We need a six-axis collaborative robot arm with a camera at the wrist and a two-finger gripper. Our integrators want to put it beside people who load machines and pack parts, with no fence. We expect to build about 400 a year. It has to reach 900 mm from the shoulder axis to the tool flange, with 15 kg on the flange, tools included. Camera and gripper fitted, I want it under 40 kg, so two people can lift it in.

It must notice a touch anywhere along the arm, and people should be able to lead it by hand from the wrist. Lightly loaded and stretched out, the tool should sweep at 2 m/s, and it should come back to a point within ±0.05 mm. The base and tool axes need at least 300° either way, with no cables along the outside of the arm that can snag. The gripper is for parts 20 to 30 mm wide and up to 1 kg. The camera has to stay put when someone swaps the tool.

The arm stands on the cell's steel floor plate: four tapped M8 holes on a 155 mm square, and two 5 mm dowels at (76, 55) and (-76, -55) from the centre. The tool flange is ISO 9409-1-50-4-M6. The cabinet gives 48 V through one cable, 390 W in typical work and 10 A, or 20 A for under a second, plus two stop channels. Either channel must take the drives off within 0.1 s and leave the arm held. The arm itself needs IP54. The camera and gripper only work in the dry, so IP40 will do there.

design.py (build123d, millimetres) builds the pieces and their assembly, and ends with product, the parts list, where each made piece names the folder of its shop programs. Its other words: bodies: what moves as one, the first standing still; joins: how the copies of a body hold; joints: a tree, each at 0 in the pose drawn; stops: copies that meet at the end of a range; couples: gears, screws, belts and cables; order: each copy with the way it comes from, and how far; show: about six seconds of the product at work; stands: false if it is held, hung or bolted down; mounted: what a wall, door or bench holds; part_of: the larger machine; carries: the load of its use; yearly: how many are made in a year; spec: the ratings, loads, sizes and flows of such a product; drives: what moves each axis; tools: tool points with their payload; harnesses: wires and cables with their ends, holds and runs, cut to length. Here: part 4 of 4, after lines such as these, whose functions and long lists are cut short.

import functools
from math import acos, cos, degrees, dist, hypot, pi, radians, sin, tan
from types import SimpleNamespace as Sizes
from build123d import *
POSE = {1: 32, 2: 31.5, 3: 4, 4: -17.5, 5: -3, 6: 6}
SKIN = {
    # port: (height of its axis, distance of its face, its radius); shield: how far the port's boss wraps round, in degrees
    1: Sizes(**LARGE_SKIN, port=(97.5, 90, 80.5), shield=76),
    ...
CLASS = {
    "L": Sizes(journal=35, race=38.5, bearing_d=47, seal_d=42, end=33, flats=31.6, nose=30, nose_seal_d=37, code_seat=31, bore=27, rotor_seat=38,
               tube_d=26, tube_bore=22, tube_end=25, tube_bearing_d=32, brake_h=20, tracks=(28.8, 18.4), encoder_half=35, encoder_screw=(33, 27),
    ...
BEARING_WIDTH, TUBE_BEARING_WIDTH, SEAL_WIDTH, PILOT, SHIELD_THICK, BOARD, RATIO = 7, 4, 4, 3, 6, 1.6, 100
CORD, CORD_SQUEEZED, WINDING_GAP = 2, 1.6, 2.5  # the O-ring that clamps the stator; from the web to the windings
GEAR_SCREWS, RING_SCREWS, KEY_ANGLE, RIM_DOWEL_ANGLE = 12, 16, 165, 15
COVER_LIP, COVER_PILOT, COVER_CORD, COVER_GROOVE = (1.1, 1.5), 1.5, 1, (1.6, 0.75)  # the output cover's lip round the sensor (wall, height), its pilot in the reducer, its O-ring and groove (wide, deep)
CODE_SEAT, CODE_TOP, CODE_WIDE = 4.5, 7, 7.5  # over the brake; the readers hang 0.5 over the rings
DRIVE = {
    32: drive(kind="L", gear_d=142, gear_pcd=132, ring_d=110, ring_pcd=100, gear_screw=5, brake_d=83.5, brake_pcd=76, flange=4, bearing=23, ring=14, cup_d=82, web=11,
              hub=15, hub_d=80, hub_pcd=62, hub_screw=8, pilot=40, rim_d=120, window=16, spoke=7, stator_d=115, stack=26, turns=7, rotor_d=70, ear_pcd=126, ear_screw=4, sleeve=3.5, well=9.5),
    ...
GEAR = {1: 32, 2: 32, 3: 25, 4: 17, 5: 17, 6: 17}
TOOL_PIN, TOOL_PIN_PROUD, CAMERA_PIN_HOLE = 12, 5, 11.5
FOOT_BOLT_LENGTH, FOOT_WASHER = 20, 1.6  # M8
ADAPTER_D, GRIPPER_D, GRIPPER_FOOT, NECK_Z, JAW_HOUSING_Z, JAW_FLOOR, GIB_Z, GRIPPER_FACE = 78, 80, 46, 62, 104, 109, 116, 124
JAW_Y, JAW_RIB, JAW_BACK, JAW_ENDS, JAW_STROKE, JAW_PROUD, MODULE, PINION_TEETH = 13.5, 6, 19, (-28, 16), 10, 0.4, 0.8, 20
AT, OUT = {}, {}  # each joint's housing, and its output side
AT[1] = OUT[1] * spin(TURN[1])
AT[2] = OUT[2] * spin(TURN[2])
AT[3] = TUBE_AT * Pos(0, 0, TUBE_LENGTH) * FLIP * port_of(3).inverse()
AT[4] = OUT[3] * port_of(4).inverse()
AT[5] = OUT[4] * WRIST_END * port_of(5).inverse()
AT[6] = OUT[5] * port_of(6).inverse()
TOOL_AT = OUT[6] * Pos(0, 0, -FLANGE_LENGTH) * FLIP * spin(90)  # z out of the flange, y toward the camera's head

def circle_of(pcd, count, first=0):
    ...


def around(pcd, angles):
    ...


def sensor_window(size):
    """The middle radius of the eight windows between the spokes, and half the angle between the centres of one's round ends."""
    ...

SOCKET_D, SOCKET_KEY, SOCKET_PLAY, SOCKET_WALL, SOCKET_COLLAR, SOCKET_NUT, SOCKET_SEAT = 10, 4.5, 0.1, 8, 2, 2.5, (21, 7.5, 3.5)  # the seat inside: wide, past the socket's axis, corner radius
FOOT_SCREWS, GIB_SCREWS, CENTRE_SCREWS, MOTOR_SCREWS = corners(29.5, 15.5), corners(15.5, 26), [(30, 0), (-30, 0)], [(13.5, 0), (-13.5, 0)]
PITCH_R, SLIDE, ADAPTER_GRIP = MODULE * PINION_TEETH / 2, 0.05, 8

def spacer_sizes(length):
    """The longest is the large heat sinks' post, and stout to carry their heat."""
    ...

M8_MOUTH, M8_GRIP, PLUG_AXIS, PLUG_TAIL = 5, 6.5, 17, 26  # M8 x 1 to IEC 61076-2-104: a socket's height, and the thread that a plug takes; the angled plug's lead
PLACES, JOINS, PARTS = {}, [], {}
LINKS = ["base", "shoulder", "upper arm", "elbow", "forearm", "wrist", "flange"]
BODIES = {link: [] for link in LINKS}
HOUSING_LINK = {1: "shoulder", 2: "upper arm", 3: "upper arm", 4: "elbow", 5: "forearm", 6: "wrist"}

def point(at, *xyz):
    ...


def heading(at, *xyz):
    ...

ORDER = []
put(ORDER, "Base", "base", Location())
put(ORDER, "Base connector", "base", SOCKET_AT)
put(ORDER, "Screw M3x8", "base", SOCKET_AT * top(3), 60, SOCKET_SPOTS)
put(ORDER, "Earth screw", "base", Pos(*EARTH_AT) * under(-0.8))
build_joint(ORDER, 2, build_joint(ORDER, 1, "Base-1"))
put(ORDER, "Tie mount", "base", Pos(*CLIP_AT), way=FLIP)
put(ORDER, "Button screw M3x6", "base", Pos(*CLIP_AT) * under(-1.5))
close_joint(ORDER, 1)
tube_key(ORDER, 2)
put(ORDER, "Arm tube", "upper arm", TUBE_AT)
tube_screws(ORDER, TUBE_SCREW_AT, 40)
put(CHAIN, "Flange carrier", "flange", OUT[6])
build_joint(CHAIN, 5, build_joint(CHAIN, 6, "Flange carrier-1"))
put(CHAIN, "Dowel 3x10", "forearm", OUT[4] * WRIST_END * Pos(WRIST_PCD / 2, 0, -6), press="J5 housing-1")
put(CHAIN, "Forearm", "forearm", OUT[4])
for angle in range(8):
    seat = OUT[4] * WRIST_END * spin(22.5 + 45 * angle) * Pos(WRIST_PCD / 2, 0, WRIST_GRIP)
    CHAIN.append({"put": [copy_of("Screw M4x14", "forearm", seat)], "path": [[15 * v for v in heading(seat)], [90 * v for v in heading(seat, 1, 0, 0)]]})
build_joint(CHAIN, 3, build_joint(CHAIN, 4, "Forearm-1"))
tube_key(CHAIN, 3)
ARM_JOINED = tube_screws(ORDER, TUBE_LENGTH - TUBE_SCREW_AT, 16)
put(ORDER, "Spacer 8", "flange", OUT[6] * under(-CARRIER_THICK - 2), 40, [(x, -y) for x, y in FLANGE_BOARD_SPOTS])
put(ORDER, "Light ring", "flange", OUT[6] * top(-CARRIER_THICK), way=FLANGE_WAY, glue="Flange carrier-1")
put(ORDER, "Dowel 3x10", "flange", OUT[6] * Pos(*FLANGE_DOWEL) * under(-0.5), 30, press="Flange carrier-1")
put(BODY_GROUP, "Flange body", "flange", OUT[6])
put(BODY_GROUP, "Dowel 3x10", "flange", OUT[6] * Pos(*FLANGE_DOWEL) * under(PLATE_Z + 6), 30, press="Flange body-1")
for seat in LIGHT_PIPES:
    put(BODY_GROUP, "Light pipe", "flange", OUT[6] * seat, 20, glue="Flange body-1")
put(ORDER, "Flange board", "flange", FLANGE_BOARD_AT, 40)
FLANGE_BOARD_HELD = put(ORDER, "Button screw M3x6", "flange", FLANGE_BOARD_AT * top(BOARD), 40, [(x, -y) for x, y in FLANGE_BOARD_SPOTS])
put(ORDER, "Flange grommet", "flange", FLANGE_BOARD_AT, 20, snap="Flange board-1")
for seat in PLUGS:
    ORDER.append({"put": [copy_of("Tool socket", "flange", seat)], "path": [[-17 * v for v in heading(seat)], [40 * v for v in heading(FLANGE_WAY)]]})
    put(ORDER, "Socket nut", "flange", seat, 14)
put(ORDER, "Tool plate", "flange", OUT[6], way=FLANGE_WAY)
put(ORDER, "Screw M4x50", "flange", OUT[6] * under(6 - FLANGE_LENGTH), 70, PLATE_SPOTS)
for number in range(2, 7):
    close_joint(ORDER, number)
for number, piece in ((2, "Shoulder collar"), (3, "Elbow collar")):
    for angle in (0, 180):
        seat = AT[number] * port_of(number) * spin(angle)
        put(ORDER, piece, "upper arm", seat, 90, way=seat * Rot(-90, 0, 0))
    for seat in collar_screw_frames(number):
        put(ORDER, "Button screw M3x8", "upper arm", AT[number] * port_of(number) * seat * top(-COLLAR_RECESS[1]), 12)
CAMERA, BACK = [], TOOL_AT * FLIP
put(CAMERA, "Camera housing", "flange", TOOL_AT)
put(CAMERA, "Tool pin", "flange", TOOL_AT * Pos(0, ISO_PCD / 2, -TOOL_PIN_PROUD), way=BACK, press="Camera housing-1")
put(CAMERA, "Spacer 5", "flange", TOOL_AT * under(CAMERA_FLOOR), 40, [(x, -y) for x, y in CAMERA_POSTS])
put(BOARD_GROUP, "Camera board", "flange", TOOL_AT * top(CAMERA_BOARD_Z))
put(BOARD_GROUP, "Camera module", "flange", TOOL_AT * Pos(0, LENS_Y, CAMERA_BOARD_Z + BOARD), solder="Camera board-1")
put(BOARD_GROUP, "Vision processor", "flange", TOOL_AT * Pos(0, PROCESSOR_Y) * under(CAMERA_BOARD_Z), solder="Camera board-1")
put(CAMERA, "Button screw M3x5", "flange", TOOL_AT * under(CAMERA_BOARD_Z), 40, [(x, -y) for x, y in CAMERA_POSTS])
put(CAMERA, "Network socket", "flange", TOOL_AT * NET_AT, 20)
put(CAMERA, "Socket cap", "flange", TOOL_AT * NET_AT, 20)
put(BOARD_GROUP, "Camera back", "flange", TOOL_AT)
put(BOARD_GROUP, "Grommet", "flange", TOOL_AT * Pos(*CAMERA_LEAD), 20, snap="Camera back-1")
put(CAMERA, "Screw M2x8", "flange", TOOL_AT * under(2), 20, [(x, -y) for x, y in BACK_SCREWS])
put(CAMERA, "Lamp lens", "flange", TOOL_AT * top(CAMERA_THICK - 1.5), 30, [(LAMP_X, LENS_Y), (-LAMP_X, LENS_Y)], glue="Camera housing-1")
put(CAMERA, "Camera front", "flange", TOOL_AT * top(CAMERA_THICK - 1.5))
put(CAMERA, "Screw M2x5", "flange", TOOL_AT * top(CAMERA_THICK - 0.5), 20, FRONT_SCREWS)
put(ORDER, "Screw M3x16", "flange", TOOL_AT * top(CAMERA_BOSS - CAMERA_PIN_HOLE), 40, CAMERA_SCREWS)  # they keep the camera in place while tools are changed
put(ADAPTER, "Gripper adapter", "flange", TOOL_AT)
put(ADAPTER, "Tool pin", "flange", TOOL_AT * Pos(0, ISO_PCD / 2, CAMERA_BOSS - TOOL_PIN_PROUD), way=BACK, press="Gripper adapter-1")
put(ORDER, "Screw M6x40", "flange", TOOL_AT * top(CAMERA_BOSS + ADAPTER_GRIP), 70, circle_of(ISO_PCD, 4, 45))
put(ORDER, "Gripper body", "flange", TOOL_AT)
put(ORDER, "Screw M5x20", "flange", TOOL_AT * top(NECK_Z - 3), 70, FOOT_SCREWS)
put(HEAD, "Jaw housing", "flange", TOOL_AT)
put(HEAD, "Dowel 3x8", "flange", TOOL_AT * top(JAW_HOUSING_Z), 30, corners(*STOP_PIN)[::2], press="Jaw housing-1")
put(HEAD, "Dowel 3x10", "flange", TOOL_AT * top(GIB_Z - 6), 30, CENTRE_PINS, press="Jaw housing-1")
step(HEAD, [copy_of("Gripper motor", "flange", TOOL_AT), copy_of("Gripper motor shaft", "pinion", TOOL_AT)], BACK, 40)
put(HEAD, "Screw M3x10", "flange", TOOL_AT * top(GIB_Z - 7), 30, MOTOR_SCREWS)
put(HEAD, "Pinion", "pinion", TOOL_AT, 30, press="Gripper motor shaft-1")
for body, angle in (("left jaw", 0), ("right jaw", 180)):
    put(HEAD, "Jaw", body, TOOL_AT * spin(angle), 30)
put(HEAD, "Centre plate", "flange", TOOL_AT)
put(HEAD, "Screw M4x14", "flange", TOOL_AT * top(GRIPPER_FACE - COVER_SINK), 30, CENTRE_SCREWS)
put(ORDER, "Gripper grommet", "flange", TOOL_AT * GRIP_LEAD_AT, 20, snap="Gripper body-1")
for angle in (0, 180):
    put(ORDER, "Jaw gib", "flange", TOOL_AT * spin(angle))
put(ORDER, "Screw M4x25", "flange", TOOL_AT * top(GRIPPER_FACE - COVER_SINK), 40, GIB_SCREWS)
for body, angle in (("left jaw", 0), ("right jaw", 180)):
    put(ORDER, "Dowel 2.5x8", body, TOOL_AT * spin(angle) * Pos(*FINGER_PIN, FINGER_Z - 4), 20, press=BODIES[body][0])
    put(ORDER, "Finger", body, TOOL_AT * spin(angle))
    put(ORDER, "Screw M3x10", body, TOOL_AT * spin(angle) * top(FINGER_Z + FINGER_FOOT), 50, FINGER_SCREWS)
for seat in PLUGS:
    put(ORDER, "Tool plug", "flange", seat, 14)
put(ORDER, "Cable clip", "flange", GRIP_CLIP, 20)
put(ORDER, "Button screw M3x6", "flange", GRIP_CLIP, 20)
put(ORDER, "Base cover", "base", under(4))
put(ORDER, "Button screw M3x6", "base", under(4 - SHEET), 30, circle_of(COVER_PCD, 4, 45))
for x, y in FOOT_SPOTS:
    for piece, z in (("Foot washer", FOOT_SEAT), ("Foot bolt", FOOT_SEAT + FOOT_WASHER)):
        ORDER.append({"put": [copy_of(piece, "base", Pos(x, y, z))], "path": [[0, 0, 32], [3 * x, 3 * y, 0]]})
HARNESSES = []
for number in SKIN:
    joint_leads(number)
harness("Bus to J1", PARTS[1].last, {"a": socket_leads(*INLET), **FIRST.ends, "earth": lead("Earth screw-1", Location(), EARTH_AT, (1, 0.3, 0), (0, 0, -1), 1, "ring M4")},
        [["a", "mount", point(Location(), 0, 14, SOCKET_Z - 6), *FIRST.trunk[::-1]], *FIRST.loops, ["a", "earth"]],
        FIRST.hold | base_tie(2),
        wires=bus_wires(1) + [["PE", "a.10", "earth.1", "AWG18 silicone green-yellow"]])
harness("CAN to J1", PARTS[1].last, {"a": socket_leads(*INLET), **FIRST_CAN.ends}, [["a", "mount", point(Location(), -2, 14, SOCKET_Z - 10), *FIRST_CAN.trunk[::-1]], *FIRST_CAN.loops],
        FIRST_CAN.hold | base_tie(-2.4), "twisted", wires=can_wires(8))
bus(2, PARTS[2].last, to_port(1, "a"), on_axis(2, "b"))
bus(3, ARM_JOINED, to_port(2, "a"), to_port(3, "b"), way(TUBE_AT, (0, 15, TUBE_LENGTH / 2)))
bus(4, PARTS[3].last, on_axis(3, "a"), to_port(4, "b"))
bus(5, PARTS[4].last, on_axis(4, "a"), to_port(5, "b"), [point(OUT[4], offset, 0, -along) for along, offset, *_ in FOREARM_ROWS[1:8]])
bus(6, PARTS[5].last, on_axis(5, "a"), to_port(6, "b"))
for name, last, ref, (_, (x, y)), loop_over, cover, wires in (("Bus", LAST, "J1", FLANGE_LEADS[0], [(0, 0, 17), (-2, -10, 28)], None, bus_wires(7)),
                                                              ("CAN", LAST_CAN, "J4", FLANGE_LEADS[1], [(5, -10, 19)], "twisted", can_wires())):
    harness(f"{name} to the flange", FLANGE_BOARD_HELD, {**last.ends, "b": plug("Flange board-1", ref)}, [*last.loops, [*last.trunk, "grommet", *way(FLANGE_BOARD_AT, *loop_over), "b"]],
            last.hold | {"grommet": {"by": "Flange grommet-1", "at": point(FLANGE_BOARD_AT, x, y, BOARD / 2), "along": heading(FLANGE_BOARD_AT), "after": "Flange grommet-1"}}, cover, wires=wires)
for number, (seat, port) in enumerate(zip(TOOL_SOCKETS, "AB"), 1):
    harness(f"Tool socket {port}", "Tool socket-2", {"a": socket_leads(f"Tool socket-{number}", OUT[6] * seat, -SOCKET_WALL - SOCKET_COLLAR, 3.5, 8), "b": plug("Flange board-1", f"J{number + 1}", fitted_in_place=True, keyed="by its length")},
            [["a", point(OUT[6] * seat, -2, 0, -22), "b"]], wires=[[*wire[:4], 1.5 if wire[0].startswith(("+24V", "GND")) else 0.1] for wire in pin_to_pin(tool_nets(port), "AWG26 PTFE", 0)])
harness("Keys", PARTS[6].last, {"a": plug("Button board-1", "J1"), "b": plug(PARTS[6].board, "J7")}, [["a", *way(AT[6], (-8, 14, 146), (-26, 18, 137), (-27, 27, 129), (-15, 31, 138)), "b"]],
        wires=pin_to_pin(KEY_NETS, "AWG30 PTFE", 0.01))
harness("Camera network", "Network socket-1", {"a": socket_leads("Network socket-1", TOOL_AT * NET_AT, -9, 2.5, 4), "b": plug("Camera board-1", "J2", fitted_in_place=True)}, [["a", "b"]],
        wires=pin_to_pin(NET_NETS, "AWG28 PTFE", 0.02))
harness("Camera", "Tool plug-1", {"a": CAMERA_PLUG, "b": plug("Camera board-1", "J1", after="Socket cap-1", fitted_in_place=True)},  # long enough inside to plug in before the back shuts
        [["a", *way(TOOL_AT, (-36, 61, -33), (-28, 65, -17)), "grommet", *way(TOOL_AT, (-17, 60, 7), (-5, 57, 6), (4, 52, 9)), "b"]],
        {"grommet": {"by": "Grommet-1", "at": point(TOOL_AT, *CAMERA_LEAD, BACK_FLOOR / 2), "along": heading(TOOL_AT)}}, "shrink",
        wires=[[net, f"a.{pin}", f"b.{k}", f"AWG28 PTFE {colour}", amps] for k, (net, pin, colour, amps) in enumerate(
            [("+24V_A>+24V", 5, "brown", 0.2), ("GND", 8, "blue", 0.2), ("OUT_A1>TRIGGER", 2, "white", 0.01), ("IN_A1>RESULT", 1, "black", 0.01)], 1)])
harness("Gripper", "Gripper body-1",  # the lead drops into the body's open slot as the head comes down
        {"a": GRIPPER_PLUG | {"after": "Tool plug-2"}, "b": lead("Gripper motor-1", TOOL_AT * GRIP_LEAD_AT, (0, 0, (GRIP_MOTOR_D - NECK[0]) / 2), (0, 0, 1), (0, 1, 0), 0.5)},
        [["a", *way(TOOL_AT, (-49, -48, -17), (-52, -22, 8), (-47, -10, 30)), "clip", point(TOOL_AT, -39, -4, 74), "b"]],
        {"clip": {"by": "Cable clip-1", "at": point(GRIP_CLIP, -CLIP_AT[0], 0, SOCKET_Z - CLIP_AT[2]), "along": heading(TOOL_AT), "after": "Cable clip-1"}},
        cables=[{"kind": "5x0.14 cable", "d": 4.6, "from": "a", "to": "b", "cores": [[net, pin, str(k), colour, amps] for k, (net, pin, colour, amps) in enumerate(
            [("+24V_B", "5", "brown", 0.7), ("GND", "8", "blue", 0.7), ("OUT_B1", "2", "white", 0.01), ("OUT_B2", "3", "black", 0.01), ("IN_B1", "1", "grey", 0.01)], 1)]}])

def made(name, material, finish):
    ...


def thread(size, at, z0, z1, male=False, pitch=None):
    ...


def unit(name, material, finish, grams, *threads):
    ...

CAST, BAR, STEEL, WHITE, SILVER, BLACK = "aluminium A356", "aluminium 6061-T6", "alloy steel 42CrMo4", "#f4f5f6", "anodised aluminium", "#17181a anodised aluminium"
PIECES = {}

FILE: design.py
for names, material, finish in [
    ([f"J{n} housing" for n in SKIN] + ["Forearm"], CAST, WHITE + " paint"),
    (["Base"], CAST, "#b9baba paint"),
    (["Shoulder cap", "J3 cap", "J4 cap", "J5 cap", "J6 cap", "Shoulder collar", "Elbow collar"], "PC-ABS V0", WHITE + " plastic"),
    (["Shoulder gasket", "J3 gasket", "J4 gasket", "Wrist gasket"] + [f"Rim gasket {size}" for size in DRIVE], "foam", "#c4c6c8 rubber"),  # closed-cell silicone sponge
    (["Button pad"], "silicone", "#b4b6b8 rubber"),
    (["Arm tube", "Flange carrier", "Flange body", "Tool plate", "Camera housing", "Gripper adapter", "Finger"], BAR, SILVER),
    (["Gripper body", "Jaw housing", "Jaw gib", "Centre plate"], BAR, BLACK),
    ([f"Torque sensor {size}" for size in DRIVE], "aluminium 7075-T6", SILVER),
    ([f"{piece} {size}" for piece in ("Cable tube", "End shield", "Output cover") for size in DRIVE], BAR, "aluminium"),
    ([f"Heat sink {kind}" for kind in CLASS], BAR, "aluminium"),
    (["Camera back"], "ABS", WHITE + " plastic"),
    ([f"Rotor shaft {size}" for size in DRIVE] + ["Pinion"], STEEL, "steel"),
    (["Jaw"], STEEL, "nickel"),
    (["Base cover", "Cable bridge L", "Cable bridge S"], "aluminium 5052-H32", "aluminium"),
    (["Cable sleeve L", "Cable sleeve S"], "acetal (POM)", "white plastic"),
    ([f"{piece} board {kind}" for piece in ("Drive", "Encoder", "Sensor") for kind in CLASS] + ["Flange board", "Button board", "Camera board"], "FR4", "green"),
    (["Light ring"], "PC", "#dfe3f2 plastic"),
    (["Camera front"], "PC", "#c9cbcc plastic"),
]:
    for name in names:
        PIECES.update(made(name, material, finish))

# the ratings of motor and brake; grams: flexspline, wave generator, outer ring, inner ring, circular spline, stator, rotor, brake, brake disc
GEAR_TORQUES = {32: (178, 281, 433), 25: (87, 140, 204), 17: (31, 51, 70)}  # Nm: for the nominal life at 2000 rpm, limit of the average, limit of the repeated peak
CATALOGUE = {32: ("750 W, 3.6 Nm, peak 5 Nm", "5 Nm, 17 W", (290, 480, 990, 710, 440, 1020, 270, 500, 50)),
             25: ("450 W, 1.8 Nm, peak 2.3 Nm", "3.2 Nm, 12 W", (140, 180, 480, 330, 180, 560, 150, 420, 40)),
             17: ("200 W, 0.7 Nm, peak 0.8 Nm", "0.7 Nm, 8 W", (60, 50, 230, 150, 60, 200, 55, 210, 20))}
for size, (rating, brake, grams) in CATALOGUE.items():
    d = DRIVE[size]
    gear = "strain wave reducer, high-torque hat type with crossed roller bearing, size {}, 100:1, {} Nm nominal, {} average, {} peak".format(size, *GEAR_TORQUES[size])
    motor = f"frameless brushless motor {d.stator_d} x {d.stack}, 48 V, {rating}"
    for piece, weight in zip(("Flexspline", "Wave generator", "Output bearing outer ring", "Output bearing inner ring"), grams):
        PIECES[f"{piece} {size}"] = unit(gear, "steel", "steel", weight)
    PIECES[f"Output bearing outer ring {size}"]["threads"] = [thread(d.cover_screw, at, d.gear_z + d.flange, d.gear_z + d.flange + 3 * d.cover_screw) for at in around(d.gear_pcd, d.cover_angles)]
    PIECES[f"Circular spline {size}"] = unit(gear, "steel", "steel", grams[4], *[thread(d.gear_screw, at, d.gear_top, d.race_top + 1) for at in circle_of(d.ring_pcd, RING_SCREWS)])
    PIECES[f"Stator {size}"] = unit(motor, "steel", "copper", grams[5])
    PIECES[f"Rotor {size}"] = unit(motor, "steel", "blackened steel", grams[6])
    PIECES[f"Brake {size}"] = unit(f"spring-applied brake 48 V, {brake}", "steel", "blackened steel", grams[7])
    PIECES[f"Brake disc {size}"] = unit(f"spring-applied brake 48 V, {brake}", "steel", "steel", grams[8])
    PIECES[f"Seam seal {size}"] = unit(f"shaft seal NBR without spring {d.land_d} x {d.seam_d} x 4", "rubber NBR", "dark grey rubber", round(d.gear_d / 30))
    PIECES[f"Stator ring {size}"] = {"bought": f"ORING {d.stator_d - 2 * CORD}x{CORD}"}
    PIECES[f"Cover ring {size}"] = {"bought": f"ORING {d.cord_d - COVER_CORD}x{COVER_CORD}"}
    PIECES[f"Tube liner {size}"] = unit(f"thin-wall PTFE sleeving for a {d.tube_bore} mm bore, cut to length and flared", "PTFE", "white plastic", round(d.tube_bore * (d.tube_top - d.gear_z) / 300))
    PIECES[f"Gauge jumper {size}"] = unit(f"polyimide flex jumper, 3 ways, {sensor_window(size)[0] - d.gauge_d / 2 + 1:.0f} mm long", "PET", "#c9822b plastic", 0.02)
for kind, bearing, tube_bearing, scale_of in (("L", "ball bearing 6807-2RS, 35 x 47 x 7", 6705, 2), ("S", "BEARING 6805", 6703, 1)):
    c = CLASS[kind]
    PIECES[f"Bearing inner ring {kind}"], PIECES[f"Bearing outer ring {kind}"] = (unit(bearing, "steel", "steel", grams + 3 * scale_of) for grams in (5, 11))
    PIECES[f"Shaft seal {kind}"] = unit(f"shaft seal NBR {c.journal} x {c.seal_d} x 4", "rubber NBR", "black rubber", 2 * scale_of)
    PIECES[f"Wave spring {kind}"] = {**unit(f"bearing preload wave spring {c.bearing_d}, free height {c.preload[2]}, {c.preload[3]} N at 1 mm", "spring steel", "steel", 1), "flexible": True}
    PIECES[f"Motor code ring {kind}"] = unit(f"two-track nonius magnet ring on hub, 64 and 63 pole pairs, {2 * c.tracks[0] + CODE_WIDE:.0f} across", "aluminium", "dark grey plastic", 15 * scale_of)
    PIECES[f"Output code ring {kind}"] = unit(f"two-track nonius magnet ring on hub, 32 and 31 pole pairs, {2 * c.tracks[1] + CODE_WIDE:.0f} across", "aluminium", "dark grey plastic", 5 * scale_of)
    PIECES[f"Nose seal {kind}"] = unit(f"shaft seal NBR {c.nose} x {c.nose_seal_d} x 4", "rubber NBR", "black rubber", 1.5 * scale_of)
    for which in ("inner", "outer"):
        PIECES[f"Tube bearing {which} ring {kind}"] = unit(f"ball bearing {tube_bearing}-2RS, {c.tube_end} x {c.tube_bearing_d} x 4", "steel", "steel", 1.8 * scale_of)
    PIECES[f"Circlip {kind}"] = {**unit(f"circlip DIN 471 {c.end} x {c.clip[2]}", "spring steel", "blackened steel", 1.8 * scale_of), "flexible": True}
    PIECES[f"Thermal pad {kind}"] = unit("insulating thermal gap pad 1.2 mm, 5 W/mK, tacky", "silicone", "#8fa3b8 rubber", 0.7 * scale_of)
BRIGHT = ["Sunk screw M3x6", "Button screw M3x8", "Screw M2x5", "Screw M3x10", "Screw M4x14", "Screw M4x25", "Screw M5x20"]  # their heads show outside
for name in PLACES:
    family, _, size = name.rpartition(" ")
    if family in ("Screw", "Button screw", "Sunk screw", "Dowel"):
        PIECES[name] = {"bought": {"Screw": "ISO4762 ", "Button screw": "ISO7380 ", "Sunk screw": "ISO10642 ", "Dowel": "ISO2338 "}[family] + size, **({"finish": "zinc steel"} if name in BRIGHT else {})}
    elif family == "Spacer":
        s = spacer_sizes(int(size))
        PIECES[name] = unit(f"hexagon spacer M{s.thread} x {size}, male and female", s.metal, s.metal, s.grams, thread(s.thread, (0, 0), 0, -s.stud, True), thread(s.thread, (0, 0), int(size), s.floor))
PIECES.update({
    "Earth screw": {"bought": "ISO4762 M4x8"},
    "Foot bolt": {"bought": f"ISO4762 M8x{FOOT_BOLT_LENGTH}", "finish": "zinc steel", "hosted": True},  # into the floor plate
    "Foot washer": {"bought": "ISO7089 M8"},
    "Strain gauge": unit("foil strain gauge, shear half bridge, 2 x 1 kOhm, matched to aluminium", "PET", "#c9822b plastic", 0.01),
    "Tool pin": {"bought": f"ISO2338 6x{TOOL_PIN}"},
    "Insert M3": {"bought": "INSERT M3x3"},
    "Tapping screw": {"bought": "TAPPING 2.2x6.5"},
    "Cable clip": unit("nylon P-clip for a 5 mm bundle", "PA6", "white plastic", 0.3),
    "Tie mount": unit("nylon screw-down mount for cable ties", "PA6", "white plastic", 0.2),
    "Grommet": unit("rubber grommet for a 6 mm hole", "rubber NBR", "black rubber", 0.3),
    "Flange grommet": unit("slit two-way rubber grommet for a 12 mm hole", "rubber NBR", "black rubber", 0.8),
    "Gripper grommet": unit("slit rubber edge grommet for a 7 mm slot", "rubber NBR", "black rubber", 1.5),
    "Light pipe": unit("light pipe 3 mm with 45 degree end", "PC", "clear", 0.1),
    "Base connector": unit("angled M23 hybrid panel connector, 10 poles, 20 A, IP67", "zinc", "nickel", 110),
    "Tool socket": unit("M8 female panel socket, rear mounting with a flat, 8 poles, 30 V 1.5 A, with leads", "brass", "nickel", 8,
                        thread(SOCKET_D, (0, 0), -SOCKET_WALL, M8_MOUTH, True, 0.75), thread(8, (0, 0), M8_MOUTH, M8_MOUTH - M8_GRIP - 0.5, False, 1)),
    "Socket nut": unit("panel nut M10 x 0.75", "brass", "nickel", 1.4, thread(SOCKET_D, (0, 0), 0, SOCKET_NUT, False, 0.75)),
    "Network socket": unit("M8 male panel socket, 4 poles, 100 Mbit/s, with leads", "brass", "nickel", 6, thread(8, (0, 0), 0, -9, True, 1), thread(8, (0, 0), 2, 2 + M8_GRIP, True, 1)),
    "Tool plug": unit("angled M8 male plug, 8 poles, moulded on its lead", "TPU", "black plastic", 6, thread(8, (0, 0), M8_MOUTH, M8_MOUTH - M8_GRIP, True, 1)),
    "Socket cap": unit("M8 sealing cap", "PA6", "black plastic", 0.5, thread(8, (0, 0), 4.5, 2 + M8_GRIP, False, 1)),
    "Camera module": unit("MIPI camera module 1920 x 1440, 75 degree lens, 3.3 V 0.3 W", "PC", "black plastic", 2),
    "Vision processor": unit("vision processor module with memory, Ethernet PHY and magnetics, 5 V 1.7 W", "FR4", "nickel", 5),
    "Lamp lens": unit("frosted LED collimator lens 14 mm", "acrylic", "#eef0e2 plastic", 0.7),
    "Gripper motor": unit("servo gear motor 32 mm with driver and holding brake, 24 V 15 W, 2.2 Nm", "steel", "steel", 190, *[thread(3, at, JAW_HOUSING_Z, JAW_HOUSING_Z - 6) for at in MOTOR_SCREWS]),
    "Gripper motor shaft": unit("servo gear motor 32 mm with driver and holding brake, 24 V 15 W, 2.2 Nm", "steel", "steel", 6),
})

# each axis: its travel to each side of its zero, its angle from that zero as drawn, rated and peak torque (at most the motor's x 100 x 0.7, and within the reducer's average and peak limits), speed
# No axis has a stop: the controller keeps the travel, and keeps the links off each other and off the floor.
AXES = {1: (360, -POSE[1], 250, 345, 150), 2: (360, POSE[2], 250, 345, 150), 3: (150, -90 - POSE[2] - POSE[3], 125, 160, 180),
        4: (360, POSE[4] + 90, 45, 50, 225), 5: (360, POSE[5] + 90, 45, 50, 225), 6: (360, POSE[6], 45, 50, 225)}
JOINTS, COUPLES, DRIVES = [], [], []
for n, (travel, angle, rated, peak, speed) in AXES.items():
    hinge = {"type": "hinge", "at": point(AT[n], 0, 0, DRIVE[GEAR[n]].race_top - 8), "axis": heading(AT[n])}
    JOINTS.append({"name": f"J{n}", "on": LINKS[n - 1], "moves": LINKS[n], **hinge, "range": [-travel - angle, travel - angle]})
    JOINTS.append({"name": f"J{n} rotor", "on": HOUSING_LINK[n], "moves": f"J{n} rotor", **hinge})
    COUPLES.append({"follows": f"J{n} rotor", "drive": f"J{n}", "ratio": RATIO if n < 3 else -RATIO, "between": [PARTS[n].cam, PARTS[n].flexspline], "unit": True})
    DRIVES.append({"joint": f"J{n}", "by": [PARTS[n].stator, PARTS[n].rotor], "rated": rated, "peak": peak, "speed": speed, "brake": True})
GRIP_TURN = round(degrees(JAW_STROKE / PITCH_R), 1)
JOINTS.append({"name": "grip", "type": "hinge", "on": "flange", "moves": "pinion", "at": point(TOOL_AT, 0, 0, JAW_HOUSING_Z), "axis": heading(BACK), "range": [0, GRIP_TURN]})
DRIVES.append({"joint": "grip", "by": ["Gripper motor-1", "Gripper motor shaft-1"], "rated": 2.2, "peak": 3, "speed": 240, "brake": True})
for k, (body, way) in enumerate((("left jaw", 1), ("right jaw", -1)), 1):
    JOINTS.append({"name": body, "type": "slide", "on": "flange", "moves": body, "at": point(TOOL_AT, 0, way * JAW_Y, GIB_Z), "axis": heading(TOOL_AT, way, 0, 0), "range": [0, JAW_STROKE]})
    COUPLES.append({"follows": body, "drive": "grip", "ratio": round(radians(PITCH_R), 5), "between": [f"Jaw-{k}", "Pinion-1"]})


def tool_down(shoulder, elbow):
    return {"J2": shoulder, "J3": elbow, "J4": -90 - POSE[4], "J5": shoulder + elbow - POSE[3] - POSE[5]}


product = {
    "name": "Six-axis collaborative robot arm, 900 mm, 15 kg, with wrist camera and gripper",
    "yearly": 400,
    "pieces": {name: PIECES[name] for name in PLACES},
    "bodies": BODIES,
    "joins": JOINS,
    "joints": JOINTS,
    "couples": COUPLES,
    "drives": DRIVES,
    "stops": [{"joint": body, "at": end, "between": [f"Jaw-{k}", f"Dowel 3x8-{k}"]} for k, body in enumerate(("left jaw", "right jaw"), 1) for end in (0, JAW_STROKE)],
    "tools": [{"on": "Tool plate-1", "at": point(TOOL_AT, 0, 0, 0), "payload_kg": 15}],
    "carries": [{"on": ["Tool plate-1"], "newtons": 147}],
    "harnesses": HARNESSES,
    "order": ORDER,
    "stands": False,
    "mounted": ["Base-1"] + [f"Foot bolt-{k}" for k in range(1, 5)],
    "part_of": "robot cell with its steel floor plate",
    "show": [
        {"move": tool_down(-45, 45), "seconds": 1.2},
        {"move": tool_down(-60, 45), "seconds": 0.7},
        {"move": {"grip": GRIP_TURN}, "seconds": 0.4},
        {"move": {**tool_down(-36, 70), "J1": 120, "J6": 90}, "seconds": 1.3},
        {"move": tool_down(-60, 45), "seconds": 0.8},
        {"move": {"grip": 0}, "seconds": 0.4},
        {"move": {f"J{n}": 0 for n in AXES}, "seconds": 1.6},
    ],
    # 33 kg of arm and 348 g of camera; the gripper's 1.2 kg is an estimate
    # IP54 is the arm's, bolted to its plate and with a tool on; camera and gripper, whose jaw slots are open, are IP40
    "spec": {"grams": 34550, "volts": 48, "watts": 390, "ip": 54, "mates": [["Tool plate-1", "PCD 50"], ["Camera housing-1", "PCD 50"]],
             "work": [{"drive": "grip", "by": "motor", "out": "left jaw", "travel": JAW_STROKE, "newtons": 90, "rated": 2200}]},
}
